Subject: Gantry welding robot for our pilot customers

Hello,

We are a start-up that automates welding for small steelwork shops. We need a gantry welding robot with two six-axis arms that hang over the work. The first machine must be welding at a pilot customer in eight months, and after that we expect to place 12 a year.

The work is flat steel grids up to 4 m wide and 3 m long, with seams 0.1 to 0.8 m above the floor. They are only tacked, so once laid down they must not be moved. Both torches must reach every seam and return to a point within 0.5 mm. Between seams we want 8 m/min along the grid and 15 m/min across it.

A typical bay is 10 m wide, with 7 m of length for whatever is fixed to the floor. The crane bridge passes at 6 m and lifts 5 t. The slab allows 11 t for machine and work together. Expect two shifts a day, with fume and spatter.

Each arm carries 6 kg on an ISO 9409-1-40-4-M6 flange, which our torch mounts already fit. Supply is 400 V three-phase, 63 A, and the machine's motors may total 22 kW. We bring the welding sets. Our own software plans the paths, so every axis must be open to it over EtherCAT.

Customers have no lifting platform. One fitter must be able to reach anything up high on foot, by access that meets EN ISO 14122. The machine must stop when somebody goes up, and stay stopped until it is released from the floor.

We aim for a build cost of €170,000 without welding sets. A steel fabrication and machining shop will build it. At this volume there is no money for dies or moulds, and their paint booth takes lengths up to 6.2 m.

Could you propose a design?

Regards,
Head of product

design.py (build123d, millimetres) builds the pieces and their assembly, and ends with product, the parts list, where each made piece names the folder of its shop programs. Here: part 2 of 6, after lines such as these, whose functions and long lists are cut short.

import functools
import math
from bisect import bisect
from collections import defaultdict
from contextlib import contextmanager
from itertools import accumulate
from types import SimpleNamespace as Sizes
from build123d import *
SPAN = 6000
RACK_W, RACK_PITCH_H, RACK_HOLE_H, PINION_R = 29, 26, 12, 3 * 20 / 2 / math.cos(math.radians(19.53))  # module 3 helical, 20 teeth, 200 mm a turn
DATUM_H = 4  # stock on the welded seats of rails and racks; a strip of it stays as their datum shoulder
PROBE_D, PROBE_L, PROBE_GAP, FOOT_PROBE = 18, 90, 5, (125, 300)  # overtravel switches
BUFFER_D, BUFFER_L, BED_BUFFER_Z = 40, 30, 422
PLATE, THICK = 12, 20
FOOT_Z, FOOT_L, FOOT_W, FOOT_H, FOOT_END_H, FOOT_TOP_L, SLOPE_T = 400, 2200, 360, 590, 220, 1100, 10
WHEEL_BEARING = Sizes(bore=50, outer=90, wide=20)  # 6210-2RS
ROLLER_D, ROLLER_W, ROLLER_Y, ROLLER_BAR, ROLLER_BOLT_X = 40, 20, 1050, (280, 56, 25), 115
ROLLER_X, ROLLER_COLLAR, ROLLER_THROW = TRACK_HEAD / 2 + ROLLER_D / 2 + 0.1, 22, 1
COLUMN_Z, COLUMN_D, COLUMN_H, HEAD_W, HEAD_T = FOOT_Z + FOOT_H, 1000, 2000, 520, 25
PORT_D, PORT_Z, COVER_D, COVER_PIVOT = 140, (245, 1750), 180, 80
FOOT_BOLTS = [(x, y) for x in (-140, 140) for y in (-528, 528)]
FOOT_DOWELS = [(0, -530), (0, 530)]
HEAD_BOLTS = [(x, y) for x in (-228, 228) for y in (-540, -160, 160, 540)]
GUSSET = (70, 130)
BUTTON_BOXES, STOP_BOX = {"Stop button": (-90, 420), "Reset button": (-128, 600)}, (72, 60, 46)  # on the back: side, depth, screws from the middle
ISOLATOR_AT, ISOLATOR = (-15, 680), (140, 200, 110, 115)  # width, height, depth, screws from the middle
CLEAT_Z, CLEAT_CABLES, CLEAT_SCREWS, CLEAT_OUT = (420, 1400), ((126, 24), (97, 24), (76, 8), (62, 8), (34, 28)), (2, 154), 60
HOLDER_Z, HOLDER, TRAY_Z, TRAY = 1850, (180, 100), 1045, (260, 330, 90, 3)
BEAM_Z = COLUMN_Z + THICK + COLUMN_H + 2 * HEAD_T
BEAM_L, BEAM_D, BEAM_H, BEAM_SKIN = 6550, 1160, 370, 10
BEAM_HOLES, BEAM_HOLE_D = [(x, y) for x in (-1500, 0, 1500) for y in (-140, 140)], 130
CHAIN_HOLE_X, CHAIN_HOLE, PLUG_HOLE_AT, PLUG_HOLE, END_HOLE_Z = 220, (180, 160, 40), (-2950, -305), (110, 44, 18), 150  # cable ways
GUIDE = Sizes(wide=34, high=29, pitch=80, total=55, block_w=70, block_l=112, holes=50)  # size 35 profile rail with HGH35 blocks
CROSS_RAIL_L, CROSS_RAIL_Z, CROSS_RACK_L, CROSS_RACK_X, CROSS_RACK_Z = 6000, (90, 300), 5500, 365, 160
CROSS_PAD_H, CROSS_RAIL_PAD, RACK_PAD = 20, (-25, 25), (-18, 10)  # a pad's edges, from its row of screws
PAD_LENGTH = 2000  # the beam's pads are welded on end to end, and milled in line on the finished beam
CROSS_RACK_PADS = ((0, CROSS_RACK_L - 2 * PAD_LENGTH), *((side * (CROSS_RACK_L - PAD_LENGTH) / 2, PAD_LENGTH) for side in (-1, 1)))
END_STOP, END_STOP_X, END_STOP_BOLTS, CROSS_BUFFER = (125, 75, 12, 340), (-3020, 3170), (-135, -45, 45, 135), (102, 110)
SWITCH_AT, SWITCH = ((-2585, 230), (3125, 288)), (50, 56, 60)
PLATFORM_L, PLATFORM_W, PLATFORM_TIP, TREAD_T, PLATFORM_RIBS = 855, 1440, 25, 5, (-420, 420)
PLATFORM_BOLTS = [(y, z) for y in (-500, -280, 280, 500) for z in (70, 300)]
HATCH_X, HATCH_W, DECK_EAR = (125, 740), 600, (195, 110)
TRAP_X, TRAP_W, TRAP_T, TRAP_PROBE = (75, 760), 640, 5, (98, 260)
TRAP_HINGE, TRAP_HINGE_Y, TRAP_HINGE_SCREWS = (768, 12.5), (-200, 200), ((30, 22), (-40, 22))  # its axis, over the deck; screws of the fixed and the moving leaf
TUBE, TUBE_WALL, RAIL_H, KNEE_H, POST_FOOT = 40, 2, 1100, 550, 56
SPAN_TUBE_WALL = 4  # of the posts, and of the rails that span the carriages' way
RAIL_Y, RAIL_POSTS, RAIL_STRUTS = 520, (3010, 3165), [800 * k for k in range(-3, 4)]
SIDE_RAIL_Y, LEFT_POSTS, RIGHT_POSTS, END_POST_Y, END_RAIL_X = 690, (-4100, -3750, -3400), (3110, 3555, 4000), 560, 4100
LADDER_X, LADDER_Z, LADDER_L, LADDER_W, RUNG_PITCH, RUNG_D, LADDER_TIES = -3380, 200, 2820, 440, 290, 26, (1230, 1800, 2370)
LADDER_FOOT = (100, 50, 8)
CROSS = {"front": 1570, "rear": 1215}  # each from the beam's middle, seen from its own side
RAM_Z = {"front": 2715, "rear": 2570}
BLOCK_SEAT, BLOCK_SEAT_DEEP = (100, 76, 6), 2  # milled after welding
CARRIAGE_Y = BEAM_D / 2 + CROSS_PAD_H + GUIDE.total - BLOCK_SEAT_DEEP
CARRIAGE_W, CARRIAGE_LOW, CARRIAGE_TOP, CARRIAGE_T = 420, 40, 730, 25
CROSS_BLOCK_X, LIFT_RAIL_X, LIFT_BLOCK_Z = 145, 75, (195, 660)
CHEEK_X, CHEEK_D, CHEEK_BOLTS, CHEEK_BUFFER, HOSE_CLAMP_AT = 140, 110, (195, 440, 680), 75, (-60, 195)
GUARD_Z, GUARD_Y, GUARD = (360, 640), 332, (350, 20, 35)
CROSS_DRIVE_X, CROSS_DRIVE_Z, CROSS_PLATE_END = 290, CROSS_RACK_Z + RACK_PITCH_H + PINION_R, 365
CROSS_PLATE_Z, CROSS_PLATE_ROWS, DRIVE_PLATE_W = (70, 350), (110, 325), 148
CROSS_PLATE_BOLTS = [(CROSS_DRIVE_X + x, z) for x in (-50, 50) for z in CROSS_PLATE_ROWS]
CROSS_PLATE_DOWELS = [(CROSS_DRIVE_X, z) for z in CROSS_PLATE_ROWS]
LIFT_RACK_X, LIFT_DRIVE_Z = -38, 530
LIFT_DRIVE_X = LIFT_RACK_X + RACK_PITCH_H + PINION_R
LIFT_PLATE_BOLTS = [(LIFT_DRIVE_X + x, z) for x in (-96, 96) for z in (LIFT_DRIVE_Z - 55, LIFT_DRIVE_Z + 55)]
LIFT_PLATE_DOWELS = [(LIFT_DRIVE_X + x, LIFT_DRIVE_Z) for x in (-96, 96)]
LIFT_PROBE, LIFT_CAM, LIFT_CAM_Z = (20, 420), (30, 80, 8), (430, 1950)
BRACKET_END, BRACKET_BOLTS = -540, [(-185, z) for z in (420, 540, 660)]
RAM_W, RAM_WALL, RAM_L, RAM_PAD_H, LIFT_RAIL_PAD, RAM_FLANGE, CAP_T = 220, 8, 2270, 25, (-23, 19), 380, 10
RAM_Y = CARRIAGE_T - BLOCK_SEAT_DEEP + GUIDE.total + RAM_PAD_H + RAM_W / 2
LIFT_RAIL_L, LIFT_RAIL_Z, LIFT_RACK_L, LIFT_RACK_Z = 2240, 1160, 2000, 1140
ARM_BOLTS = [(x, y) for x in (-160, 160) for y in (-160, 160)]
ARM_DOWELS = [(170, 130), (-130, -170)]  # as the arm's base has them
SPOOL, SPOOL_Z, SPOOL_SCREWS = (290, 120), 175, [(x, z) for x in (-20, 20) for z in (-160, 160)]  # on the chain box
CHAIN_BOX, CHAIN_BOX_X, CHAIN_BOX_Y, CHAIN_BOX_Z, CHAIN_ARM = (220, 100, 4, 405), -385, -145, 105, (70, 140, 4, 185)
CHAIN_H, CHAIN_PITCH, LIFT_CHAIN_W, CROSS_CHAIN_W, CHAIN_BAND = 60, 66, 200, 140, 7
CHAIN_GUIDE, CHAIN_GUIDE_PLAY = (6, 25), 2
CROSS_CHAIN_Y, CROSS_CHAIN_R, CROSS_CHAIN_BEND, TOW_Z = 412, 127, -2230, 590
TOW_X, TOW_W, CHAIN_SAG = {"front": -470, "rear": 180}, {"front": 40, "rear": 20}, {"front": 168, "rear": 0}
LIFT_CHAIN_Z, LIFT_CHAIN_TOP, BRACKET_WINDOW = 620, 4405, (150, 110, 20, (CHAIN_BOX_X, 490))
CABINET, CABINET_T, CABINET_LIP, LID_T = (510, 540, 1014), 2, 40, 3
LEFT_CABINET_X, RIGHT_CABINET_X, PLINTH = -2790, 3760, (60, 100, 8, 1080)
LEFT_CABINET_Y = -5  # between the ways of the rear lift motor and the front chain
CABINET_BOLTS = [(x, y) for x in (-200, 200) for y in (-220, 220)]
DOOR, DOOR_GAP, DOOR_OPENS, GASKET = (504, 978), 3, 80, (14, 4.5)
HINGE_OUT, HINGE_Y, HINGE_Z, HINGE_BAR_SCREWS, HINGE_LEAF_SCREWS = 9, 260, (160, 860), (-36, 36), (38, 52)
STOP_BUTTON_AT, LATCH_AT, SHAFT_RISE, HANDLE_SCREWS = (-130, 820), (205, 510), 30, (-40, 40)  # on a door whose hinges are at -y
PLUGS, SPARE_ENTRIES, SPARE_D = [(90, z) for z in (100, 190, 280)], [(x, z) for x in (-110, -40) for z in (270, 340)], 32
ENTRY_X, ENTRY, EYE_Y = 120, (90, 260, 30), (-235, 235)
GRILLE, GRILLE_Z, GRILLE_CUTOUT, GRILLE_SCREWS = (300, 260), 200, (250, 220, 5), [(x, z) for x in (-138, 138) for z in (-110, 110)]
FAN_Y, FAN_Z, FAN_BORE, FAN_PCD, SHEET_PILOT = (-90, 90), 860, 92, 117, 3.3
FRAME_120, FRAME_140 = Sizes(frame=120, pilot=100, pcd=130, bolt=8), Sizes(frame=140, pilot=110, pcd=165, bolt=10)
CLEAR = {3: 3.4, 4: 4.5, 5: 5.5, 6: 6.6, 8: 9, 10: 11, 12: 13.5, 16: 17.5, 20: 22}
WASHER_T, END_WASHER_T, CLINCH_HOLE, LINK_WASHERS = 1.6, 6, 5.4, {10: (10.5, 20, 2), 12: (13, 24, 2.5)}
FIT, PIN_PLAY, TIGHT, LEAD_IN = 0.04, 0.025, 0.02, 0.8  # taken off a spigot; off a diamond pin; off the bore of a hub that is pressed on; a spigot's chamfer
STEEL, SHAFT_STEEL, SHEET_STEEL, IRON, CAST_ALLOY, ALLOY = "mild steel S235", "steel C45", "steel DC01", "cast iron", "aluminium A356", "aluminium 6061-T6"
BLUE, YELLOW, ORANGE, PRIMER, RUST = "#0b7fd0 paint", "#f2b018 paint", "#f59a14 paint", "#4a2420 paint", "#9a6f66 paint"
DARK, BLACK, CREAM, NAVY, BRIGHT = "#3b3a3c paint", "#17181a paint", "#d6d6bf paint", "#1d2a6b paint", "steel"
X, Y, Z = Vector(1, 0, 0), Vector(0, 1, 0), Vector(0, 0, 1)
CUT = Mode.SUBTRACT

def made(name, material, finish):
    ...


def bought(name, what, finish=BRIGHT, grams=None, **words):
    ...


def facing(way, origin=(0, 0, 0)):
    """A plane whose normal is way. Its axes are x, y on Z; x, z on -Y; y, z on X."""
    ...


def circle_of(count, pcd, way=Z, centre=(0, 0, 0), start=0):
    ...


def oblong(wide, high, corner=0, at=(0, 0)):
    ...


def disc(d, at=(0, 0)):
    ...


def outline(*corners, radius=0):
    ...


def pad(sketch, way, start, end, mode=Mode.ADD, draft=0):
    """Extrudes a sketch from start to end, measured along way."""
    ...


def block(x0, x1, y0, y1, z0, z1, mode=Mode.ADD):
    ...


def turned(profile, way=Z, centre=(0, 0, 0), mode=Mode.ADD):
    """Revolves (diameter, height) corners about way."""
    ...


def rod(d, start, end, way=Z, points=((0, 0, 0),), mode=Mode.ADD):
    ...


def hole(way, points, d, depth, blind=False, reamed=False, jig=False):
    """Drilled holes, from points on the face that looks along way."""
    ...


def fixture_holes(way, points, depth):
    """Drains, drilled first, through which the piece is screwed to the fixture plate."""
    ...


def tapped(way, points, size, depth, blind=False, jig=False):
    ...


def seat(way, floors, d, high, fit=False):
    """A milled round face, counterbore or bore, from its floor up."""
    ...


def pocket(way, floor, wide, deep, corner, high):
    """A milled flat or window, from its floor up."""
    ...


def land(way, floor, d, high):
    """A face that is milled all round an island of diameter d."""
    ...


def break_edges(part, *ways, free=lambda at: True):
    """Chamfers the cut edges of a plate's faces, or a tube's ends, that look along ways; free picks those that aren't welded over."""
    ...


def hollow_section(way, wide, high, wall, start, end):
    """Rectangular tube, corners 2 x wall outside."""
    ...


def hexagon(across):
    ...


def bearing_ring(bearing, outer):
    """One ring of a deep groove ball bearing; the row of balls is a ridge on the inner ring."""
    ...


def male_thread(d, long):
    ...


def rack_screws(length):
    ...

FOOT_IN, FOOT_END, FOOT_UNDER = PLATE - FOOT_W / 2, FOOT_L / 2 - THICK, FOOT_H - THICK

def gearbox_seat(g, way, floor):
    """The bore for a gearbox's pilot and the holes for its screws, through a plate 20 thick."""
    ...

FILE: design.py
@bought("Wheel bearing inner", "ball bearing 6210-2RS", grams=190)
def make_wheel_bearing_inner():
    return bearing_ring(WHEEL_BEARING, False)


@made("Roller bar", STEEL, BLACK)
def make_roller_bar():
    with BuildPart() as part:
        pad(oblong(*ROLLER_BAR[:2], 6), Z, -ROLLER_BAR[2], 0)
        hole(Z, [(-ROLLER_BOLT_X, 0, 0), (ROLLER_BOLT_X, 0, 0)], CLEAR[12], ROLLER_BAR[2])
        hole(Z, [(-ROLLER_X, 0, 0), (ROLLER_X, 0, 0)], ROLLER_COLLAR, ROLLER_BAR[2], reamed=True)
    return part.part


@bought("Side roller", "eccentric cam follower 40 x 20 with needle bearing, 22 collar, M16 stud, 1 mm of throw", grams=280, threads=[{"male": True, "d": 16, "pitch": 2, "from": [0, 0, -23], "to": [0, 0, -43]}])
def make_side_roller():  # turned in its bore to set its own play and the pinion's backlash; drawn at mid throw
    with BuildPart() as part:
        turned([(0, -43), (16, -43), (16, -23), (ROLLER_COLLAR - FIT, -23), (ROLLER_COLLAR - FIT, 0), (30, 0), (30, 2), (0, 2)])
        rod(ROLLER_D, 2, 2 + ROLLER_W, Z, [(0, ROLLER_THROW, 0)])
        pad(hexagon(8), Z, ROLLER_W - 4, ROLLER_W + 2, CUT)
    return part.part


# ======== Columns

@made("Column base", STEEL, BLUE)
def make_column_base():
    with BuildPart() as part:
        pad(oblong(FOOT_W, FOOT_TOP_L), Z, 0, THICK)
        break_edges(part, Z, -Z)
        pad(oblong(260, 600, 60), Z, 0, THICK, CUT)
        hole(Z, [(x, y, THICK) for x, y in FOOT_BOLTS], CLEAR[20], THICK)
        hole(Z, [(x, y, THICK) for x, y in FOOT_DOWELS], 12, THICK, reamed=True)
    return part.part


@made("Column side", STEEL, BLUE)
def make_column_side():
    with BuildPart() as part:
        block(-PLATE / 2, PLATE / 2, -COLUMN_D / 2, COLUMN_D / 2, 0, COLUMN_H)
        rod(PORT_D, -PLATE, PLATE, X, [(0, 0, z) for z in PORT_Z], CUT)
        break_edges(part, X, -X)
        tapped(X, [(PLATE / 2, 0, z + COVER_PIVOT) for z in PORT_Z], 6, PLATE)
    return part.part


@made("Column face", STEEL, BLUE)
def make_column_face():
    with BuildPart() as part:
        block(FOOT_IN, -FOOT_IN, -PLATE / 2, PLATE / 2, 0, COLUMN_H)
        break_edges(part, -Y)
    return part.part


BOX_SCREWS = [(x, z + k * STOP_BOX[2]) for x, z in BUTTON_BOXES.values() for k in (-1, 1)]
SUPPLY_SCREWS = [(x, z) for x in CLEAT_SCREWS for z in CLEAT_Z] + [(ISOLATOR_AT[0], ISOLATOR_AT[1] + k * ISOLATOR[3]) for k in (-1, 1)]


@made("Column back", STEEL, BLUE)
def make_column_back():
    with BuildPart() as part:
        block(FOOT_IN, -FOOT_IN, -PLATE / 2, PLATE / 2, 0, COLUMN_H)
        break_edges(part, Y)
        hole(Y, [(x, PLATE / 2, z) for x, z in BUTTON_BOXES.values()], 10, PLATE)
        tapped(Y, [(x, PLATE / 2, z) for x, z in BOX_SCREWS + SUPPLY_SCREWS], 6, PLATE)
    return part.part


@bought("Isolator", "enclosed switch-disconnector, three poles, 400 V 63 A, IP65, with padlockable handle and cable glands", "#d8dade plastic", 1100)
def make_isolator():
    wide, high, deep, screw = ISOLATOR
    with BuildPart() as part:
        pad(oblong(wide, high, 8), Z, 0, deep)
        pad(oblong(24, 2 * screw + 18, 4), Z, 0, 6)
        rod(66, deep, deep + 10)
        pad(oblong(14, 64, 5), Z, deep + 10, deep + 32)
        hole(Z, [(0, -screw, 6), (0, screw, 6)], CLEAR[6], 6)
    return part.part


@bought("Stop box", "surface box for one 22 mm button, with a cable gland in its back", "#f2b018 plastic", 150, threads=[{"male": False, "d": 22, "pitch": 1, "from": [0, 0, STOP_BOX[1]], "to": [0, 0, STOP_BOX[1] - 48]}])
def make_stop_box():
    side, deep, screw = STOP_BOX
    with BuildPart() as part:
        pad(oblong(side, side, 6), Z, 0, deep)
        pad(oblong(24, 2 * screw + 18, 4), Z, 0, 6)
        rod(22, deep - 48, deep, mode=CUT)
        rod(6, 0, deep, mode=CUT)
        hole(Z, [(0, -screw, 6), (0, screw, 6)], CLEAR[6], 6)
    return part.part


@bought("Cable cleat", "split cable cleat for five cables to 28 mm, strain relief", "black plastic", 260)
def make_cable_cleat():
    low, high = CLEAT_SCREWS
    with BuildPart() as part:
        block(low - 10, high + 10, 0, 6, -20, 20)
        block(low + 10, high - 10, 0, CLEAT_OUT, -20, 20)
        for x, d in CLEAT_CABLES:
            rod(d + 0.5, -20, 20, Z, [(x, CLEAT_OUT - 22, 0)], CUT)
        hole(Y, [(x, 6, 0) for x in CLEAT_SCREWS], CLEAR[6], 6)
    return part.part


@made("Column diaphragm", STEEL, PRIMER)
def make_column_diaphragm():
    with BuildPart() as part:
        pad(oblong(FOOT_W - 2 * PLATE, COLUMN_D - 2 * PLATE), Z, 0, BEAM_SKIN)
        pad(oblong(220, 760, 80), Z, 0, BEAM_SKIN, CUT)
    return part.part


@made("Column head", STEEL, BLUE)
def make_column_head():
    with BuildPart() as part:
        pad(oblong(HEAD_W, BEAM_D), Z, 0, HEAD_T)
        break_edges(part, -Z)
        pad(oblong(300, 600, 60), Z, 0, HEAD_T, CUT)
        hole(Z, [(x, y, HEAD_T) for x, y in HEAD_BOLTS], CLEAR[20], HEAD_T)
    return part.part


@made("Gusset", STEEL, BLUE)
def make_gusset():
    wide, high = GUSSET
    with BuildPart() as part:
        pad(outline((15, 0), (wide, 0), (wide, 12), (10, high), (0, high), (0, 15)), -Y, -PLATE / 2, PLATE / 2)
    return part.part


@made("Port cover", STEEL, YELLOW)
def make_port_cover():
    with BuildPart() as part:
        pad(disc(COVER_D, (0, -COVER_PIVOT)), X, 0, 3)
        rod(CLEAR[6], 0, 3, X, mode=CUT)
    return part.part


@made("Pendant holder", STEEL, YELLOW)
def make_pendant_holder():
    with BuildPart() as part:
        hollow_section(X, HOLDER[1], HOLDER[1], 4, -HOLDER[0] / 2, HOLDER[0] / 2)
    return part.part


def channel(wide, leg, t):
    """The section of a folded channel, inside radius t: its back lies on y = 0."""
    half = [(wide / 2, 0), (wide / 2, leg), (wide / 2 - t, leg), (wide / 2 - t, t)]
    with BuildSketch(mode=Mode.PRIVATE) as sketch:
        Polygon(*half, *[(-x, y) for x, y in half[::-1]], align=None)
        for inset, radius in ((0, 2 * t), (t, t)):
            fillet([v for v in sketch.vertices() if math.dist((abs(v.X), v.Y), (wide / 2 - inset, inset)) < 1e-6], radius)
    return sketch.sketch


@made("Tray", STEEL, YELLOW)
def make_tray():
    wide, long, high, t = TRAY
    with BuildPart() as part:
        pad(channel(wide, high, t), -Y, 0, long)
    return part.part


@made("Tray front", STEEL, YELLOW)
def make_tray_front():
    wide, long, high, t = TRAY
    with BuildPart() as part:
        pad(oblong(wide, high, t, (0, high / 2)), -Y, 0, t)
    return part.part


# ======== Beam; z = 0 is its underside

WEB_H, BEAM_IN = BEAM_H - 2 * BEAM_SKIN, BEAM_D / 2 - PLATE
RIGHT_PLINTHS = sorted({RIGHT_CABINET_X + x for x, _ in CABINET_BOLTS})


def rail_holes(length):
    return [GUIDE.pitch * (k + 0.5) - length / 2 for k in range(length // GUIDE.pitch)]


@made("Beam bottom", STEEL, BLUE)
def make_beam_bottom():
    with BuildPart() as part:
        pad(oblong(BEAM_L, BEAM_D), Z, 0, BEAM_SKIN)
        rod(BEAM_HOLE_D, 0, BEAM_SKIN, Z, [(x, y, 0) for x, y in BEAM_HOLES], CUT)
        break_edges(part, -Z)
        rod(200, 0, BEAM_SKIN, Z, [(-SPAN / 2, 0, 0), (SPAN / 2, 0, 0)], CUT)  # cable ways into the columns
    return part.part


@made("Beam top", STEEL, BLUE)
def make_beam_top():
    with BuildPart() as part:
        pad(oblong(BEAM_L, BEAM_D), Z, -BEAM_SKIN, 0)
        break_edges(part, Z)
        pad(oblong(*PLUG_HOLE, PLUG_HOLE_AT), Z, -BEAM_SKIN, 0, CUT)
        for side in (-1, 1):
            pad(oblong(*CHAIN_HOLE, (CHAIN_HOLE_X, side * CROSS_CHAIN_Y)), Z, -BEAM_SKIN, 0, CUT)
        pad(oblong(*ENTRY, (LEFT_CABINET_X + ENTRY_X, LEFT_CABINET_Y)), Z, -BEAM_SKIN, 0, CUT)
        tapped(Z, [(LEFT_CABINET_X + x, LEFT_CABINET_Y + y, 0) for x, y in CABINET_BOLTS], 8, BEAM_SKIN)
        tapped(Z, [(0, side * CROSS_CHAIN_Y + y, 0) for side in (-1, 1) for y in (-45, 45)], 6, BEAM_SKIN)
    return part.part


def end_stop_bolts():
    return [(x + math.copysign(45, x), BEAM_H / 2 + z) for x in END_STOP_X for z in END_STOP_BOLTS]


def switch_screws():
    return [(x + dx, z) for x, z in SWITCH_AT for dx in (-35, 35)]


@made("Beam side", STEEL, BLUE)
def make_beam_side():
    with BuildPart() as part:
        block(-BEAM_L / 2, BEAM_L / 2, 0, PLATE, BEAM_SKIN, BEAM_H - BEAM_SKIN)
        rod(14, 0, PLATE, Y, [(x, 0, z) for x, z in SWITCH_AT], CUT)  # for the switches' leads
        tapped(-Y, [(x, 0, z) for x, z in end_stop_bolts()], 10, PLATE)
        tapped(-Y, [(x, 0, z) for x, z in switch_screws()], 5, PLATE)
    return part.part


@made("Beam diaphragm", STEEL, PRIMER)
def make_beam_diaphragm():
    with BuildPart() as part:
        pad(oblong(2 * BEAM_IN, WEB_H), X, -BEAM_SKIN / 2, BEAM_SKIN / 2)
        pad(oblong(860, 200, 80), X, -BEAM_SKIN, BEAM_SKIN, CUT)
    return part.part


def end_window():  # cable way
    return oblong(620, 90, 40, (0, END_HOLE_Z))


@made("Beam end", STEEL, BLUE)
def make_beam_end():
    with BuildPart() as part:
        block(-THICK, 0, -BEAM_IN, BEAM_IN, BEAM_SKIN, BEAM_H - BEAM_SKIN)
        pad(end_window(), X, -THICK, 0, CUT)
        tapped(X, [(0, y, z) for y, z in PLATFORM_BOLTS], 16, THICK)
    return part.part


@made("Beam seat", STEEL, BLUE)
def make_beam_seat():
    with BuildPart() as part:
        pad(oblong(HEAD_W, BEAM_D), Z, -HEAD_T, 0)
        pad(oblong(300, 600, 60), Z, -HEAD_T, 0, CUT)
        tapped(Z, [(x, y, 0) for x, y in HEAD_BOLTS], 20, HEAD_T)
    return part.part


def guide_pad(length, edges, high, datum, screws, dowels=()):
    """A flat bar along x. Its seat, z = 0, is milled up to a datum shoulder on its -y side."""
    with BuildPart() as part:
        block(-length / 2, length / 2, *edges, -high, 0)
        block(-length / 2, length / 2, edges[0], -datum, 0, DATUM_H)
        tapped(Z, [(x, 0, 0) for x in screws], 8, high)
        if dowels:
            hole(Z, [(x, 0, 0) for x in dowels], 8, high, reamed=True)
    return part.part


@made("Cross rail pad", STEEL, BLUE)
def make_cross_rail_pad():
    return guide_pad(PAD_LENGTH, CROSS_RAIL_PAD, CROSS_PAD_H, GUIDE.wide / 2, rail_holes(PAD_LENGTH))


def rack_pad(length, high):
    return guide_pad(length, RACK_PAD, high, RACK_HOLE_H, rack_screws(length), [0])


@made("Cross rack pad", STEEL, BLUE)
def make_cross_rack_pad():
    return rack_pad(PAD_LENGTH, CROSS_PAD_H)


@made("Middle rack pad", STEEL, BLUE)
def make_middle_rack_pad():
    return rack_pad(CROSS_RACK_PADS[0][1], CROSS_PAD_H)


def chain_guide(length):  # keeps a cross chain's lower run in line
    with BuildPart() as part:
        block(0, length, -CHAIN_GUIDE[0] / 2, CHAIN_GUIDE[0] / 2, 0, CHAIN_GUIDE[1])
    return part.part


@made("Long chain guide", STEEL, BLUE)
def make_long_chain_guide():
    return chain_guide(BEAM_L / 2)


@made("Short chain guide", STEEL, BLUE)
def make_short_chain_guide():
    return chain_guide(PLATFORM_L)


def guide_section(play=0):
    w, h = GUIDE.wide / 2 + play, GUIDE.high + play
    half = [(w, 0), (w, 8), (w - 4, 12), (w - 4, 17), (w, 21), (w, h)]
    return outline(*half, *[(-y, z) for y, z in half[::-1]])


def guide_rail(length):
    with BuildPart() as part:
        pad(guide_section(), X, -length / 2, length / 2)
        hole(Z, [(x, 0, GUIDE.high) for x in rail_holes(length)], CLEAR[8], GUIDE.high)
        seat(Z, [(x, 0, GUIDE.high - 12) for x in rail_holes(length)], 14, 12)
    return part.part


GUIDE_SET = "profile rail guide, size 35, with HGH35 ball blocks"


@bought("Cross rail", GUIDE_SET, grams=37800)
def make_cross_rail():
    return guide_rail(CROSS_RAIL_L)


@bought("Lift rail", GUIDE_SET, grams=14100)
def make_lift_rail():
    return guide_rail(LIFT_RAIL_L)


BLOCK_HOLES = [(a, b) for a in (-GUIDE.holes / 2, GUIDE.holes / 2) for b in (-GUIDE.holes / 2, GUIDE.holes / 2)]


@bought("Guide block", GUIDE_SET, grams=1450)
def make_guide_block():
    with BuildPart() as part:
        block(-40, 40, -GUIDE.block_w / 2, GUIDE.block_w / 2, 7.5, GUIDE.total)
        block(-GUIDE.block_l / 2, GUIDE.block_l / 2, 1 - GUIDE.block_w / 2, GUIDE.block_w / 2 - 1, 8, GUIDE.total - 7)  # end caps with wipers
        pad(guide_section(0.04), X, -GUIDE.block_l, GUIDE.block_l, CUT)
        tapped(Z, [(x, y, GUIDE.total) for x, y in BLOCK_HOLES], 8, 14, blind=True)
    return part.part


@made("Cross stop", STEEL, YELLOW)
def make_cross_stop():
    out, flat, t, long = END_STOP
    with BuildPart() as part:
        pad(outline((0, 0), (flat, 0), (flat, t), (t, t), (t, out), (0, out)), Z, -long / 2, long / 2)
        hole(Y, [(45, t, z) for z in END_STOP_BOLTS], CLEAR[10], t)
        tapped(-X, [(0, CROSS_BUFFER[0], z) for z in (-CROSS_BUFFER[1], CROSS_BUFFER[1])], 10, t)
    return part.part


@bought("Limit switch", "inductive limit switch, 24 V, 40 mm range", "#d8dade plastic", 180)
def make_limit_switch():
    wide, high, out = SWITCH
    with BuildPart() as part:
        pad(oblong(wide + 36, 24, 3), Z, 0, 5)
        pad(oblong(wide, high, 4), Z, 0, out)
        hole(Z, [(-35, 0, 5), (35, 0, 5)], CLEAR[5], 5)
    return part.part


# ======== Platforms; the origin lies on the beam's end, level with its underside

def platform_rib():
    with BuildPart() as part:
        pad(outline((PLATE, 5), (PLATFORM_L, BEAM_H - PLATFORM_TIP), (PLATFORM_L, BEAM_H), (PLATE, BEAM_H)), -Y, -4, 4)
        break_edges(part, Y, -Y, free=lambda at: at.X > PLATE + 1 and at.Z < BEAM_H - PLATFORM_TIP)
    return part.part


@made("Platform cheek", STEEL, BLUE)
def make_platform_cheek():
    return platform_rib()


@made("Platform rib", STEEL, PRIMER)
def make_platform_rib():
    return platform_rib()


@made("Platform back", STEEL, BLUE)
def make_platform_back():
    with BuildPart() as part:
        block(0, PLATE, -PLATFORM_W / 2, PLATFORM_W / 2, 0, BEAM_H)
        pad(end_window(), X, 0, PLATE, CUT)
        break_edges(part, X, -X)
        rod(CLEAR[16], 0, PLATE, X, [(0, y, z) for y, z in PLATFORM_BOLTS], CUT)
    return part.part


@made("Platform nose", STEEL, BLUE)
def make_platform_nose():
    with BuildPart() as part:
        block(0, 8, -PLATFORM_W / 2, PLATFORM_W / 2, -PLATFORM_TIP, 0)
    return part.part


def trap_hinge_screws(leaf, z, rows=TRAP_HINGE_Y):
    x, y = TRAP_HINGE_SCREWS[leaf]
    return [(TRAP_HINGE[0] + x, row + k * y, z) for row in rows for k in (-1, 1)]


@made("Hatch deck", STEEL, PRIMER)
def make_hatch_deck():
    with BuildPart() as part:
        block(0, PLATFORM_L, -PLATFORM_W / 2, PLATFORM_W / 2, 0, TREAD_T)
        pad(oblong(HATCH_X[1] - HATCH_X[0], HATCH_W, 30, (sum(HATCH_X) / 2, 0)), Z, 0, TREAD_T, CUT)
        break_edges(part, Z, -Z)
        rod(CLEAR[6], 0, TREAD_T, Z, trap_hinge_screws(0, 0), CUT)
        tapped(Z, [(*TRAP_PROBE, TREAD_T)], PROBE_D, TREAD_T)
    return part.part


@made("Trap door", "aluminium 5052-H32", PRIMER)
def make_trap_door():
    with BuildPart() as part:
        pad(oblong(TRAP_X[1] - TRAP_X[0], TRAP_W, 15, (sum(TRAP_X) / 2, 0)), Z, 0, TRAP_T)
        pad(oblong(30, 110, 12, (HATCH_X[0] + 50, 0)), Z, 0, TRAP_T, CUT)  # hand hold
        break_edges(part, Z, -Z)
        rod(CLEAR[6], 0, TRAP_T, Z, trap_hinge_screws(1, 0), CUT)
    return part.part


TORQUE_HINGE = "stainless torque hinge, 12 N m, 70 long"


@bought("Trap hinge", TORQUE_HINGE, grams=150)
def make_trap_hinge():
    x, high = TRAP_HINGE
    with BuildPart() as part:
        block(x - 6, x + 42, -35, 35, 0, 5)
        for side in (-1, 1):
            rod(14, side * 17, side * 35, Y, [(x, 0, high)])
            block(x - 4, x + 7, side * 17, side * 35, 5, high)
        rod(8, -17, 17, Y, [(x, 0, high)])
        hole(Z, trap_hinge_screws(0, 5, [0]), CLEAR[6], 5)
    return part.part


@bought("Trap hinge leaf", TORQUE_HINGE, grams=140)
def make_trap_hinge_leaf():
    x, high = TRAP_HINGE
    with BuildPart() as part:
        block(x - 52, x - 14, -35, 35, TRAP_T, TRAP_T + 5)
        block(x - 14, x - 3, -16.9, 16.9, TRAP_T + 1, TRAP_T + 5)
        rod(14, -16.9, 16.9, Y, [(x, 0, high)])
        rod(8 + FIT, -17, 17, Y, [(x, 0, high)], CUT)
        hole(Z, trap_hinge_screws(1, TRAP_T + 5, [0]), CLEAR[6], 5)
    return part.part


@made("Step cheek", STEEL, PRIMER)
def make_step_cheek():  # carries the ladder's top rung, inside the platform
    with BuildPart() as part:
        block(PLATE, HATCH_X[0], -4, 4, -35, 25)
    return part.part


@made("Cabinet deck", STEEL, PRIMER)
def make_cabinet_deck():
    with BuildPart() as part:
        block(-DECK_EAR[0], PLATFORM_L, -PLATFORM_W / 2, PLATFORM_W / 2, 0, TREAD_T)
        block(-DECK_EAR[0], 0, DECK_EAR[1] - PLATFORM_W / 2, PLATFORM_W / 2 - DECK_EAR[1], 0, TREAD_T, CUT)
        for side in (-1, 1):
            pad(oblong(*ENTRY, (RIGHT_CABINET_X - ENTRY_X - BEAM_L / 2, side * CABINET[1] / 2)), Z, 0, TREAD_T, CUT)  # cable ways
        break_edges(part, Z, -Z)
    return part.part


# ======== Guardrail and ladder: square tube along z

def rail_tube(length, wall=TUBE_WALL):
    with BuildPart() as part:
        hollow_section(Z, TUBE, TUBE, wall, 0, length)
        hole(X, [(TUBE / 2, 0, min(60, length / 2))], 4, wall)  # vent
    return part.part


@made("Post", STEEL, YELLOW)
def make_post():
    return rail_tube(RAIL_H - TUBE, SPAN_TUBE_WALL)


@made("Post foot", STEEL, YELLOW)
def make_post_foot():
    with BuildPart() as part:
        pad(oblong(POST_FOOT, POST_FOOT, 6), Z, -TREAD_T, 0)
    return part.part

@made("Short post", STEEL, YELLOW)
def make_short_post():
    return rail_tube(RAIL_H - KNEE_H - 1.5 * TUBE)


@made("Long handrail", STEEL, YELLOW)
def make_long_handrail():
    return rail_tube(RAIL_POSTS[1] + TUBE / 2, SPAN_TUBE_WALL)


@made("Long knee rail", STEEL, YELLOW)
def make_long_knee_rail():
    return rail_tube(2 * RAIL_POSTS[0] - TUBE, SPAN_TUBE_WALL)


@made("Stub knee rail", STEEL, YELLOW)
def make_stub_knee_rail():
    return rail_tube(RAIL_POSTS[1] - RAIL_POSTS[0] - TUBE)


@made("Left handrail", STEEL, YELLOW)
def make_left_handrail():
    return rail_tube(LEFT_POSTS[2] - LEFT_POSTS[0] + TUBE)


@made("Left knee rail", STEEL, YELLOW)
def make_left_knee_rail():
    return rail_tube(LEFT_POSTS[1] - LEFT_POSTS[0] - TUBE)


@made("Right handrail", STEEL, YELLOW)
def make_right_handrail():
    return rail_tube(RIGHT_POSTS[2] - RIGHT_POSTS[0] + TUBE)


@made("Right knee rail", STEEL, YELLOW)
def make_right_knee_rail():
    return rail_tube(RIGHT_POSTS[1] - RIGHT_POSTS[0] - TUBE)


@made("End handrail", STEEL, YELLOW)
def make_end_handrail():
    return rail_tube(2 * END_POST_Y + TUBE)


@made("End knee rail", STEEL, YELLOW)
def make_end_knee_rail():
    return rail_tube(2 * END_POST_Y - TUBE)


@made("Grab rail", STEEL, YELLOW)
def make_grab_rail():
    return rail_tube(RIGHT_POSTS[1] - RIGHT_POSTS[0] + TUBE)


@made("Ladder stile", STEEL, YELLOW)
def make_ladder_stile():
    return rail_tube(LADDER_L)


LADDER_GAP = -LADDER_X - TUBE / 2 - SPAN / 2 - FOOT_W / 2


@made("Ladder tie", STEEL, YELLOW)
def make_ladder_tie():
    return rail_tube(LADDER_GAP - LADDER_FOOT[2])


@made("Ladder foot", STEEL, YELLOW)
def make_ladder_foot():
    with BuildPart() as part:
        pad(oblong(LADDER_FOOT[1] + 10, LADDER_FOOT[0], 6), X, -LADDER_FOOT[2], 0)
    return part.part


@made("Rung", STEEL, YELLOW)
def make_rung():
    with BuildPart() as part:
        hollow_section(-Y, RUNG_D, RUNG_D, TUBE_WALL, TUBE / 2 - LADDER_W / 2, LADDER_W / 2 - TUBE / 2)
        hole(-Z, [(0, 0, -RUNG_D / 2)], 4, TUBE_WALL)  # vent
    return part.part


# ======== Carriages; the plate's back is y = 0 and the ram lies toward -y

CROSS_BLOCKS = [(x, z) for x in (-CROSS_BLOCK_X, CROSS_BLOCK_X) for z in CROSS_RAIL_Z]
LIFT_BLOCKS = [(x, z) for x in (-LIFT_RAIL_X, LIFT_RAIL_X) for z in LIFT_BLOCK_Z]
CHEEK_SCREWS = [(x, z) for x in (-CHEEK_X, CHEEK_X) for z in CHEEK_BOLTS]
BRACKET_FRONT = CARRIAGE_T + THICK


def block_screws(blocks):
    return [(x + a, z + b) for x, z in blocks for a, b in BLOCK_HOLES]


@functools.cache
def carriage_blank():
    """The plate as it is cut, with an ear for the cross drive, and windows for both gearboxes."""
    half, (low, high) = CARRIAGE_W / 2, CROSS_PLATE_Z
    with BuildPart() as part:
        pad(outline((-half, CARRIAGE_LOW), (half, CARRIAGE_LOW), (half, low), (CROSS_PLATE_END, low), (CROSS_PLATE_END, high), (half, high), (half, CARRIAGE_TOP), (-half, CARRIAGE_TOP), radius=10), -Y, 0, CARRIAGE_T)
        pad(oblong(140, 140, 10, (LIFT_DRIVE_X, LIFT_DRIVE_Z)), -Y, 0, CARRIAGE_T, CUT)
        pad(oblong(110, 110, 8, (CROSS_DRIVE_X, CROSS_DRIVE_Z)), -Y, 0, CARRIAGE_T, CUT)
    return part.part


@made("Carriage plate", STEEL, BLACK)
def make_carriage_plate():
    long, wide, corner = BLOCK_SEAT
    datum = (wide - GUIDE.block_w) / 2  # the blocks of the upper and of the left rail lie against their seats' edges
    with BuildPart() as part:
        add(carriage_blank())
        break_edges(part, Y, -Y)
        fixture_holes(Y, [(x, 0, z) for x in (-20, 20) for z in (80, 340, 690)], CARRIAGE_T)
        for x, z in CROSS_BLOCKS:
            pocket(Y, (x, -BLOCK_SEAT_DEEP, z - datum * (z == CROSS_RAIL_Z[1])), long, wide, corner, BLOCK_SEAT_DEEP)
        for x, z in LIFT_BLOCKS:
            pocket(-Y, (x + datum * (x < 0), BLOCK_SEAT_DEEP - CARRIAGE_T, z), wide, long, corner, BLOCK_SEAT_DEEP)
        hole(Y, [(x, 0, z) for x, z in block_screws(LIFT_BLOCKS) + CHEEK_SCREWS], CLEAR[8], CARRIAGE_T)
        hole(-Y, [(x, -CARRIAGE_T, z) for x, z in block_screws(CROSS_BLOCKS)], CLEAR[8], CARRIAGE_T)
        hole(Y, [(x, 0, z) for x, z in CROSS_PLATE_DOWELS + LIFT_PLATE_DOWELS], 10, CARRIAGE_T, reamed=True)
        tapped(Y, [(x, 0, z) for x, z in CROSS_PLATE_BOLTS + LIFT_PLATE_BOLTS + BRACKET_BOLTS], 10, CARRIAGE_T)
        tapped(Y, [(LIFT_PROBE[0], 0, LIFT_PROBE[1])], PROBE_D, CARRIAGE_T)
    return part.part


@made("Carriage rib", STEEL, BLACK)
def make_carriage_rib():
    with BuildPart() as part:
        pad(outline((0, BEAM_H + 20), (105, BEAM_H + 20), (105, BEAM_H + 80), (30, CARRIAGE_TOP - 10), (0, CARRIAGE_TOP - 10)), X, -PLATE / 2, PLATE / 2)
        break_edges(part, X, -X, free=lambda at: at.Y > 1)
    return part.part


@made("Carriage cheek", STEEL, ORANGE)
def make_carriage_cheek():
    with BuildPart() as part:
        block(-THICK / 2, THICK / 2, -CHEEK_D, 0, CARRIAGE_LOW, CARRIAGE_TOP)
        tapped(Y, [(0, 0, z) for z in CHEEK_BOLTS], 8, 18, blind=True)
        tapped(-Y, [(0, -CHEEK_D, z) for z in GUARD_Z], 10, 22, blind=True)
        tapped(Z, [(0, -CHEEK_BUFFER, CARRIAGE_TOP)], 10, 16, blind=True)
        tapped(-Z, [(0, -CHEEK_BUFFER, CARRIAGE_LOW)], 10, 16, blind=True)
        tapped(X, [(THICK / 2, *HOSE_CLAMP_AT)], 6, THICK)
    return part.part


@made("Guard bar", STEEL, BLACK)
def make_guard_bar():
    long, thick, high = GUARD
    with BuildPart() as part:
        block(-long / 2, long / 2, -thick, 0, -high / 2, high / 2)
        hole(Y, [(-CHEEK_X, 0, 0), (CHEEK_X, 0, 0)], CLEAR[10], thick)
    return part.part


def drive_plate(sketch, g, at, bolts, dowels):
    with BuildPart() as part:
        pad(sketch, -Y, 0, THICK)
        gearbox_seat(g, Y, (at[0], -THICK, at[1]))
        hole(Y, [(x, 0, z) for x, z in bolts], 12, THICK)  # oversize, to set the backlash
        hole(Y, [(x, 0, z) for x, z in dowels], 10, THICK, reamed=True)  # reamed with the carriage once it is set
    return part.part


@made("Cross drive plate", STEEL, ORANGE)
def make_cross_drive_plate():
    low, high = CROSS_PLATE_Z
    sketch = oblong(DRIVE_PLATE_W, high - low, 10, (CROSS_PLATE_END - DRIVE_PLATE_W / 2, (low + high) / 2))
    return drive_plate(sketch, FRAME_120, (CROSS_DRIVE_X, CROSS_DRIVE_Z), CROSS_PLATE_BOLTS, CROSS_PLATE_DOWELS)


@made("Lift drive plate", STEEL, BLACK)
def make_lift_drive_plate():
    at = (LIFT_DRIVE_X, LIFT_DRIVE_Z)
    return drive_plate(oblong(230, DRIVE_PLATE_W, 10, at), FRAME_140, at, LIFT_PLATE_BOLTS, LIFT_PLATE_DOWELS)


@made("Chain bracket", STEEL, ORANGE)
def make_chain_bracket():
    tab, edge = BRACKET_BOLTS[0][0] + 22, -CARRIAGE_W / 2 - 5
    with BuildPart() as part:
        pad(outline((tab, 690), (BRACKET_END + 40, 690), (BRACKET_END + 40, 400), (BRACKET_END, 350), (BRACKET_END, 260), (edge - 220, 260), (edge, 390), (tab, 390), radius=10), -Y, 0, THICK)
        pad(oblong(*BRACKET_WINDOW), -Y, 0, THICK, CUT)
        break_edges(part, Y, -Y)
        hole(Y, [(x, 0, z) for x, z in BRACKET_BOLTS], CLEAR[10], THICK)
        tapped(Y, [(CHAIN_BOX_X + x, 0, LIFT_CHAIN_Z) for x in (-45, 45)], 6, THICK)
    return part.part


def tow_arm(wide, reach):
    with BuildPart() as part:
        block(-wide / 2, wide / 2, -reach, CROSS_CHAIN_W / 2, -THICK, 0)
        tapped(Z, [(0, y, 0) for y in (-45, 45)], 6, THICK)
    return part.part


@made("Front tow arm", STEEL, BLACK)
def make_front_tow_arm():
    return tow_arm(TOW_W["front"], CARRIAGE_Y + CARRIAGE_T - CROSS_CHAIN_Y)


@made("Rear tow arm", STEEL, BLACK)
def make_rear_tow_arm():
    return tow_arm(TOW_W["rear"], CARRIAGE_Y - CROSS_CHAIN_Y)


# ======== Rams; the origin lies under the flange and the guides face +y

RAM_TOP = THICK + RAM_L


@made("Ram tube", STEEL, BLUE)
def make_ram_tube():
    with BuildPart() as part:
        hollow_section(Z, RAM_W, RAM_W, RAM_WALL, 0, RAM_L)
    return part.part


FLANGE_STOCK = 2


@functools.cache
def ram_flange_blank():
    with BuildPart() as part:
        pad(oblong(RAM_FLANGE, RAM_FLANGE, 12), Z, -FLANGE_STOCK, THICK)
        rod(120, -FLANGE_STOCK, THICK, mode=CUT)
    return part.part


@made("Ram flange", STEEL, BLUE)
def make_ram_flange():
    with BuildPart() as part:
        add(ram_flange_blank())
        break_edges(part, Z)
        fixture_holes(-Z, circle_of(4, 200, Z, (0, 0, -FLANGE_STOCK), 45), THICK + FLANGE_STOCK)
        land(-Z, (0, 0, 0), 300, FLANGE_STOCK)  # faced square to the rails after welding, where the arm's base bears
        tapped(-Z, [(x, y, 0) for x, y in ARM_BOLTS], 16, THICK)
        hole(-Z, [(-y, -x, 0) for x, y in ARM_DOWELS], 10, THICK, reamed=True)
    return part.part


@made("Lift cam", STEEL, BLUE)
def make_lift_cam():  # trips the carriage's switch 40 before a buffer
    wide, long, high = LIFT_CAM
    with BuildPart() as part:
        block(-wide / 2, wide / 2, 0, high, -long / 2, long / 2)
    return part.part


@made("Ram cap", STEEL, YELLOW)
def make_ram_cap():
    w, ear, back = RAM_W / 2 + 6, CHEEK_X + BUFFER_D / 2, RAM_Y - CARRIAGE_T - 20
    half = [(w, -w), (w, 60), (ear, 85), (ear, back)]
    with BuildPart() as part:
        pad(outline(*half, *[(-x, y) for x, y in half[::-1]], radius=6), Z, 0, CAP_T)
        break_edges(part, Z, -Z)
    return part.part


@made("Lift rail pad", STEEL, BLUE)
def make_lift_rail_pad():
    return guide_pad(LIFT_RAIL_L, LIFT_RAIL_PAD, RAM_PAD_H, GUIDE.wide / 2, rail_holes(LIFT_RAIL_L))


@made("Lift rack pad", STEEL, BLUE)
def make_lift_rack_pad():
    return rack_pad(LIFT_RACK_L, RAM_PAD_H)


@made("Chain box", STEEL, YELLOW)
def make_chain_box():
    wide, deep, wall, long = CHAIN_BOX
    with BuildPart() as part:
        hollow_section(Z, wide, deep, wall, 0, long)
        break_edges(part, Z, -Z)
        hole(Y, [(x, deep / 2, long - 25) for x in (-45, 45)], CLEAR[6], wall)
        for side in (-1, 1):  # the spool case goes on either face
            hole(Y * side, [(x, side * deep / 2, SPOOL_Z + z) for x, z in SPOOL_SCREWS], CLEAR[6], wall)
    return part.part


@bought("Spool case", "wire spool holder with drag brake and closed case, with a 15 kg D270 spool", "#23262e plastic", 17500)
def make_spool_case():
    d, deep = SPOOL
    with BuildPart() as part:
        pad(oblong(64, 350, 8), Z, 0, 6)
        turned([(0, 6), (d, 6), (d, deep - 12), (d - 24, deep), (0, deep)])
        hole(Z, [(x, y, 6) for x, y in SPOOL_SCREWS], CLEAR[6], 6)
    return part.part


@made("Chain arm", STEEL, YELLOW)
def make_chain_arm():
    with BuildPart() as part:
        hollow_section(X, *CHAIN_ARM[:3], 0, CHAIN_ARM[3])
    return part.part



def chain_run(path, wide, way, end, normal, barred=lambda at: True, bar_every=1):
    """Two bands of links and their cross bars along path, (u, v) points in the plane square to way; its end bracket lies on end."""
    run = [0, *accumulate(math.dist(a, b) for a, b in zip(path, path[1:]))]
    count = round(run[-1] / CHAIN_PITCH)
    spots = [(min(bisect(run, s := run[-1] * k / count), len(run) - 1) - 1, s) for k in range(count + 1)]
    pins = [Vector(*path[i]) + (Vector(*path[i + 1]) - Vector(*path[i])) * ((s - run[i]) / (run[i + 1] - run[i])) for i, s in spots]
    across = [(pins[min(k + 1, count)] - pins[max(k - 1, 0)]).normalized().rotate(Axis.Z, 90) for k in range(count + 1)]
    edge = lambda off: [tuple(p + n * off)[:2] for p, n in zip(pins, across)]
    with BuildSketch(mode=Mode.PRIVATE) as band:
        add(outline(*edge(CHAIN_H / 2), *edge(-CHAIN_H / 2)[::-1]))
        with Locations(*pins[1:-1]):
            Circle(10, mode=CUT)
    links = [Pos((a + b) / 2) * Rot(0, 0, math.degrees(math.atan2((b - a).Y, (b - a).X))) for a, b in zip(pins[1::bar_every], pins[2:-1:bar_every]) if barred((a + b) / 2)]
    with BuildSketch(mode=Mode.PRIVATE) as bars:
        with Locations(*[link * Pos(0, side * (CHAIN_H / 2 - 6)) for link in links for side in (-1, 1)]):
            Rectangle(30, 6)
    with BuildPart() as part:
        pad(band.sketch, way, -wide / 2, CHAIN_BAND - wide / 2)
        pad(band.sketch, way, wide / 2 - CHAIN_BAND, wide / 2)
        extrude(facing(normal, end) * (oblong(wide, 50) if abs(way.X) else oblong(50, wide)), amount=6, dir=normal)
        hole(normal, [end + normal * 6 + way * k for k in (-45, 45)], CLEAR[6], 6)
        add([Solid.extrude(facing(way).offset(CHAIN_BAND - wide / 2) * bar, way * (wide - 2 * CHAIN_BAND)) for bar in bars.faces()], clean=False)
    return part.part


def bend(centre, radius, start, end):
    return [(centre[0] + radius * math.cos(a), centre[1] + radius * math.sin(a)) for a in (math.radians(start + (end - start) * k / 12) for k in range(13))]


INNER_LINKS, SIDE_SIGN = 2 * CHAIN_BAND + 2, {"front": 1, "rear": -1}


def tow_point(side):
    """Over the deck, from the chain's fixed end in the beam's middle."""
    return Vector(SIDE_SIGN[side] * (CROSS[side] + TOW_X[side]), 0, TOW_Z - BEAM_H)


def upper_run(side):
    tow, low = tow_point(side), CHAIN_H / 2 + TREAD_T + 1
    high, end, free = low + 2 * CROSS_CHAIN_R, tow.Z + CHAIN_H / 2, tow.X - 100 - CROSS_CHAIN_BEND
    sag = [(CROSS_CHAIN_BEND + free * t, high + (end - high) * t - CHAIN_SAG[side] * math.sin(math.pi * t) ** 1.3) for t in (k / 30 for k in range(1, 30))]
    return [(CROSS_CHAIN_BEND + 130, low), *bend((CROSS_CHAIN_BEND, low + CROSS_CHAIN_R), CROSS_CHAIN_R, 270, 90), *sag, (tow.X - 100, end), (tow.X + 25, end)]


CROSS_CHAIN, LIFT_CHAIN = "cable chain 42 x 110, R125, with end brackets", "cable chain 42 x 165, R130, with end brackets"


@bought("Deck chain", CROSS_CHAIN, "black plastic", 6000, material="PA6-GF30")
def make_deck_chain():
    return chain_run([(25, CHAIN_H / 2), (CROSS_CHAIN_BEND + 50, CHAIN_H / 2)], CROSS_CHAIN_W - INNER_LINKS, -Y, Vector(), Z, bar_every=2)


def tow_chain(side):
    return chain_run(upper_run(side), CROSS_CHAIN_W, -Y, tow_point(side), Z, lambda at: at.Y > CHAIN_H + 36, 2)


@bought("Front tow chain", CROSS_CHAIN, "black plastic", 10000, material="PA6-GF30")
def make_front_tow_chain():
    return tow_chain("front")


@bought("Rear tow chain", CROSS_CHAIN, "black plastic", 3800, material="PA6-GF30")
def make_rear_tow_chain():
    return tow_chain("rear")


# The lift chain's fixed end lies on the carriage's bracket, its moving end in the ram's box
CHAIN_FIXED, CHAIN_MOVING = Vector(0, -BRACKET_FRONT, LIFT_CHAIN_Z), Vector(0, CHAIN_BOX_Y + CHAIN_BOX[1] / 2 - CHAIN_BOX[2], CHAIN_BOX_Z + CHAIN_BOX[3] - 25)
NEAR_RUN_Y, FAR_RUN_Y, LOOP_Z = CHAIN_FIXED.Y - CHAIN_H / 2, CHAIN_MOVING.Y - CHAIN_H / 2 - RAM_Y, LIFT_CHAIN_TOP - BEAM_Z
RAM_CHAIN_TOP = LIFT_CHAIN_TOP - RAM_Z["front"]


def carriage_run():
    return [(NEAR_RUN_Y, LIFT_CHAIN_Z - 25), *bend(((NEAR_RUN_Y + FAR_RUN_Y) / 2, LOOP_Z), (NEAR_RUN_Y - FAR_RUN_Y) / 2, 0, 180), (FAR_RUN_Y, LOOP_Z - 170)]


@bought("Carriage chain", LIFT_CHAIN, "black plastic", 4600, material="PA6-GF30")
def make_carriage_chain():
    return chain_run(carriage_run(), LIFT_CHAIN_W, X, CHAIN_FIXED, -Y, lambda at: at.X > FAR_RUN_Y + CHAIN_H)


@bought("Ram chain", LIFT_CHAIN, "black plastic", 4000, material="PA6-GF30")
def make_ram_chain():
    return chain_run([(FAR_RUN_Y + RAM_Y, CHAIN_MOVING.Z - 25), (FAR_RUN_Y + RAM_Y, RAM_CHAIN_TOP)], LIFT_CHAIN_W - INNER_LINKS, X, CHAIN_MOVING, -Y)


# ======== Cabinets; the origin lies under the floor and the door faces +x

CABINET_D, CABINET_W, CABINET_H = CABINET
PLUG_CUTOUT, DOOR_X, DOOR_Z = (70, 36, 3), CABINET_D / 2 + DOOR_GAP, LID_T + CABINET_H / 2
FAN_SCREWS = [(p.X, p.Y) for p in circle_of(4, FAN_PCD, start=45)]


def cabinet_side(openings=(), hinged=()):
    """Its outer face is y = 0, and its lips turn toward +y; hinged: the lips that can take the door."""
    with BuildPart() as part:
        pad(channel(CABINET_D, CABINET_LIP, CABINET_T), Z, 0, CABINET_H)
        for sketch, at in openings:
            pad(Pos(at) * sketch, -Y, -CABINET_T, 0, CUT)
        for way in hinged:
            hole(way, [way * CABINET_D / 2 + Vector(0, CABINET_W / 2 - HINGE_Y, z + dz - LID_T) for z in HINGE_Z for dz in HINGE_BAR_SCREWS], CLINCH_HOLE, CABINET_T)
    return part.part


def vent_openings():
    return [(oblong(*GRILLE_CUTOUT), (0, GRILLE_Z))] + [(disc(SHEET_PILOT), (x, GRILLE_Z + z)) for x, z in GRILLE_SCREWS]


def plug_openings():
    screws = [(disc(CLEAR[5]), (x + dx, z)) for x, z in PLUGS for dx in (-48, 48)]
    return [(oblong(*PLUG_CUTOUT), at) for at in PLUGS] + screws + [(disc(SPARE_D), at) for at in SPARE_ENTRIES]


@made("Cabinet side", SHEET_STEEL, CREAM)
def make_cabinet_side():
    return cabinet_side()


@made("Vent side", SHEET_STEEL, CREAM)
def make_vent_side():
    return cabinet_side(vent_openings(), (X, -X))


@made("Plug side", SHEET_STEEL, CREAM)
def make_plug_side():
    return cabinet_side(plug_openings(), (X,))


@made("Cabinet back", SHEET_STEEL, CREAM)
def make_cabinet_back():
    fans = [(disc(FAN_BORE), (y, FAN_Z)) for y in FAN_Y] + [(disc(SHEET_PILOT), (y + a, FAN_Z + b)) for y in FAN_Y for a, b in FAN_SCREWS]
    with BuildPart() as part:
        block(-CABINET_T, 0, 2 * CABINET_T - CABINET_W / 2, CABINET_W / 2 - 2 * CABINET_T, 0, CABINET_H)
        break_edges(part, -X)
        for sketch, at in vent_openings() + fans:
            pad(Pos(at) * sketch, X, -CABINET_T, 0, CUT)
    return part.part


@made("Cabinet sill", SHEET_STEEL, CREAM)
def make_cabinet_sill():  # closes the door's frame at top and bottom
    with BuildPart() as part:
        pad(oblong(CABINET_W - 2 * CABINET_LIP, CABINET_LIP), X, -CABINET_T, 0)
    return part.part


@bought("Filter grille", "louvred filter 300 x 260, IP54, with its mat", "#d6d6bf plastic", 420)
def make_filter_grille():
    with BuildPart() as part:
        pad(oblong(*GRILLE, 6), Z, 0, 4)
        for y in range(-100, 101, 32):
            for x in (-120, 8):
                pad(outline((y + 6, 4), (y + 6, 10), (y + 8, 10), (y + 20, 4)), X, x, x + 112)
                block(x, x + 112, y - 4, y + 6, 1.5, 4, CUT)
        hole(Z, [(x, y, 4) for x, y in GRILLE_SCREWS], CLEAR[4], 4)
    return part.part


@bought("Blind grommet", "rubber blind grommet for a 32 hole", "#d8dade rubber", 12)
def make_blind_grommet():  # closes a spare cable entry
    with BuildPart() as part:
        turned([(0, -6), (SPARE_D + 0.4, -6), (SPARE_D + 0.4, 0), (42, 0), (40, 10), (24, 10), (22, 3), (0, 3)])
    return part.part


@bought("Lifting eye", "eye bolt DIN 580 M10", "zinc steel", 110, threads=male_thread(10, 17))
def make_lifting_eye():
    with BuildPart() as part:
        turned([(0, -17), (10, -17), (10, 0), (25, 0), (22, 8), (0, 8)])
        with Locations(Pos(0, 0, 23.5) * Rot(90, 0, 0)):
            Torus(17.5, 5)
    return part.part


@made("Cabinet floor", SHEET_STEEL, CREAM)
def make_cabinet_floor():
    with BuildPart() as part:
        pad(oblong(CABINET_D, CABINET_W, 4), Z, 0, LID_T)
        pad(oblong(*ENTRY, (ENTRY_X, 0)), Z, 0, LID_T, CUT)  # cable entry
        rod(CLEAR[8], 0, LID_T, Z, [(x, y, 0) for x, y in CABINET_BOLTS], CUT)
    return part.part


@made("Cabinet roof", SHEET_STEEL, CREAM)
def make_cabinet_roof():
    with BuildPart() as part:
        pad(oblong(CABINET_D + 10, CABINET_W, 4, (5, 0)), Z, 0, LID_T)
        break_edges(part, Z)
        rod(CLEAR[10], 0, LID_T, Z, [(0, y, 0) for y in EYE_Y], CUT)
    return part.part


GLAND = Vector(64, 0, 36)
PANEL_SLOTS = [(y, z) for z in (230, 520) for y in (-165, -55, 55, 165)] + [(-165, 800), (165, 800)]
SWITCH_HANDLE_AT = (PANEL_SLOTS[9][0], PANEL_SLOTS[9][1] + SHAFT_RISE)
LEAF_SCREWS = [(y - HINGE_Y, z) for y in HINGE_LEAF_SCREWS for z in HINGE_Z]
DOOR_NUTS = LEAF_SCREWS + [(SWITCH_HANDLE_AT[0], SWITCH_HANDLE_AT[1] + dz) for dz in HANDLE_SCREWS]


@made("Cabinet door", SHEET_STEEL, CREAM)
def make_cabinet_door():  # turned over for a door that is hinged on the other side
    with BuildPart() as part:
        pad(oblong(*DOOR, 4, (0, DOOR_Z)), X, -LID_T / 2, LID_T / 2)
        break_edges(part, X, -X)
        rod(22.3, -LID_T, LID_T, X, [(0, *STOP_BUTTON_AT), (0, *LATCH_AT)], CUT)
        rod(50, -LID_T, LID_T, X, [(0, *SWITCH_HANDLE_AT)], CUT)
        hole(X, [(LID_T / 2, *at) for at in DOOR_NUTS], CLINCH_HOLE, LID_T)
    return part.part


@bought("Door gasket", "self-adhesive foam seal 14 x 4.5, closed to a frame", "#17181a foam", 40, material="foam")
def make_door_gasket():
    wide, thick = GASKET
    with BuildPart() as part:
        pad(oblong(DOOR[0] - 8, DOOR[1] - 8, wide + 4), X, -thick, 0)
        pad(oblong(DOOR[0] - 8 - 2 * wide, DOOR[1] - 8 - 2 * wide, 4), X, -thick, 0, CUT)
    return part.part


DOOR_HINGE, DOOR_LATCH = "die-cast cabinet hinge with a stop at 80 degrees", "quarter-turn cabinet latch with handle and friction detent, M22"


@bought("Door hinge", DOOR_HINGE, "black plastic", 45, material="zinc")
def make_door_hinge():  # about z; the door's outside is +x, and its free edge +y
    with BuildPart() as part:
        for side in (-1, 1):
            block(-HINGE_OUT, 3 - HINGE_OUT, -6, 6, side * 14, side * 45)
            rod(10, side * 14, side * 26)
            block(3 - HINGE_OUT, 0, -4, 4, side * 14, side * 26)
        rod(5, -14, 14)
        hole(X, [(3 - HINGE_OUT, 0, z) for z in HINGE_BAR_SCREWS], CLEAR[4], 3)
    return part.part


@bought("Door hinge leaf", DOOR_HINGE, "black plastic", 45, material="zinc")
def make_door_hinge_leaf():
    with BuildPart() as part:
        rod(10, -13.9, 13.9)
        block(-3, 0, 0, 60, -13.9, 13.9)
        pad(Rot(0, 0, DOOR_OPENS) * outline((-HINGE_OUT, -6), (-HINGE_OUT, -1), (0, 2), (2, -4)), Z, -13.9, 13.9)  # the heel that stops on the cabinet's lip
        rod(5 + FIT, -14, 14, mode=CUT)
        hole(X, [(0, y, 0) for y in HINGE_LEAF_SCREWS], CLEAR[4], 3)
    return part.part


LATCH_L, TONGUE_T = 18, 3


@bought("Door latch", DOOR_LATCH, "black plastic", 60, threads=[{"male": True, "d": 22, "pitch": 1, "from": [0, 0, 0], "to": [0, 0, -LATCH_L]}])
def make_door_latch():
    with BuildPart() as part:
        pad(oblong(34, 150, 10), Z, 0, 4)
        rod(22, -LATCH_L, 0)
        rod(12 + FIT, -LATCH_L, 4, mode=CUT)
    return part.part


@bought("Door latch handle", DOOR_LATCH, "black plastic", 70)
def make_door_latch_handle():
    end = -LATCH_L - TONGUE_T
    with BuildPart() as part:
        rod(12, -LATCH_L - 0.1, 4.1)
        rod(24, 4.1, 16)
        pad(oblong(18, 110, 6), Z, 16, 28)
        pad(oblong(8, 8), Z, end, -LATCH_L - 0.1)
        tapped(-Z, [(0, 0, end)], 6, 14, blind=True)
    return part.part


@bought("Latch tongue", "cranked tongue for a quarter-turn latch, 8 square", "zinc steel", 25)
def make_latch_tongue():
    low, grip, lip = -LATCH_L - 0.1 - TONGUE_T, -LID_T - DOOR_GAP - CABINET_T, CABINET_W / 2 - CABINET_LIP - LATCH_AT[0]
    with BuildPart() as part:
        pad(oblong(lip + 22, 18, 3, (lip / 2 + 1, 0)), Z, low, low + TONGUE_T)
        pad(outline((-9, low), (9, low), (9, grip - 2.5), (2, grip), (-2, grip), (-9, grip - 2.5)), X, lip + 1, lip + 12)  # its ramps draw the door onto the gasket
        pad(oblong(8 + FIT, 8 + FIT), Z, low, low + TONGUE_T, CUT)
    return part.part


@bought("Switch handle", "door-coupled rotary handle for a breaker's shaft, padlockable, door locked while on", "#2b2d31 plastic", 120)
def make_switch_handle():
    with BuildPart() as part:
        pad(oblong(66, 100, 8), Z, 0, 4)
        rod(60, 4, 16)
        pad(oblong(14, 60, 5), Z, 16, 38)
        rod(30, -12, 0)
        pad(oblong(8.8, 8.8), Z, -12, 0, CUT)
        hole(Z, [(0, y, 4) for y in HANDLE_SCREWS], CLEAR[4], 4)
    return part.part


@bought("Button nut", "ring nut M22 x 1", "black plastic", 4, threads=[{"male": False, "d": 22, "pitch": 1, "from": [0, 0, 0], "to": [0, 0, 7]}])
def make_button_nut():
    with BuildPart() as part:
        pad(hexagon(28), Z, 0, 7)
        rod(22, 0, 7, mode=CUT)
    return part.part


def button(head):
    with BuildPart() as part:
        turned([(0, -45), (22, -45), (22, 0), (30, 0), (30, 10), *head])
    return part.part


BUTTON_THREAD = [{"male": True, "d": 22, "pitch": 1, "from": [0, 0, 0], "to": [0, 0, -45]}]


@bought("Stop button", "emergency stop button 22 mm, two NC contacts, 24 V", "#c0281e plastic", 70, threads=BUTTON_THREAD)
def make_stop_button():
    return button([(20, 10), (20, 20), (40, 22), (40, 30), (26, 36), (0, 36)])


@bought("Reset button", "push button 22 mm, one NO contact, 24 V", "#1d5fd0 plastic", 45, threads=BUTTON_THREAD)
def make_reset_button():
    return button([(22, 10), (22, 13), (0, 13)])


@bought("Heavy plug", "heavy-duty modular connector, 48 poles, 25 A 500 V, housing and hood", "#8d9096 paint", 420)
def make_heavy_plug():
    with BuildPart() as part:
        pad(oblong(112, 45, 4), Z, 0, 10)
        pad(oblong(80, 43, 6), Z, 10, 58, draft=2)
        rod(34, 0, GLAND.X, X, [Z * GLAND.Z])
        tapped(-Z, [(-48, 0, 0), (48, 0, 0)], 5, 10)
    return part.part


@made("Plinth", STEEL, BLACK)
def make_plinth():
    wide, high, wall, long = PLINTH
    with BuildPart() as part:
        hollow_section(-Y, wide, high, wall, -long / 2, long / 2)
        tapped(Z, [(0, side * CABINET_W / 2 + y, high / 2) for side in (-1, 1) for y in (-220, 220)], 8, wall)
    return part.part


# Every panel has the same rows of tapped holes; a module hangs on two of them, one above the other
BOARD_AT, MODULE_HOLES = (0, 800), (-105, 105)
MODULES = {"Axis drive": (90, 185, 180), "Arm drive": (100, 185, 240), "Power supply": (85, 125, 130), "Motion controller": (70, 170, 140),
           "Main breaker": (80, 135, 85), "Contactor": (56, 122, 120), "Safety relay": (45, 100, 115), "Line PLC": (100, 100, 80), "Branch breaker": (54, 90, 75), "Control breaker": (54, 90, 75), "Brake relay": (45, 100, 115)}
SIDE_GEAR = {"arm": ("Arm drive", 0), "wrist": ("Arm drive", 1), "lift": ("Axis drive", 2), "cross": ("Axis drive", 3),
             "supply": ("Power supply", 6), "control": ("Motion controller", 7), "relay": ("Brake relay", 8), "breaker": ("Branch breaker", 9)}
GEAR = {"front": {**SIDE_GEAR, "right travel": ("Axis drive", 4), "left travel": ("Axis drive", 5)}, "rear": SIDE_GEAR,
        "mains": {"supply": ("Power supply", 2), "control breaker": ("Control breaker", 3), "control": ("Line PLC", 4), "relay": ("Safety relay", 5),
                  "second contactor": ("Contactor", 6), "first contactor": ("Contactor", 7), "breaker": ("Main breaker", 9)}}
HAND = {"front": -1, "rear": 1, "mains": 1}  # the side of each door's latch, along its cabinet's y
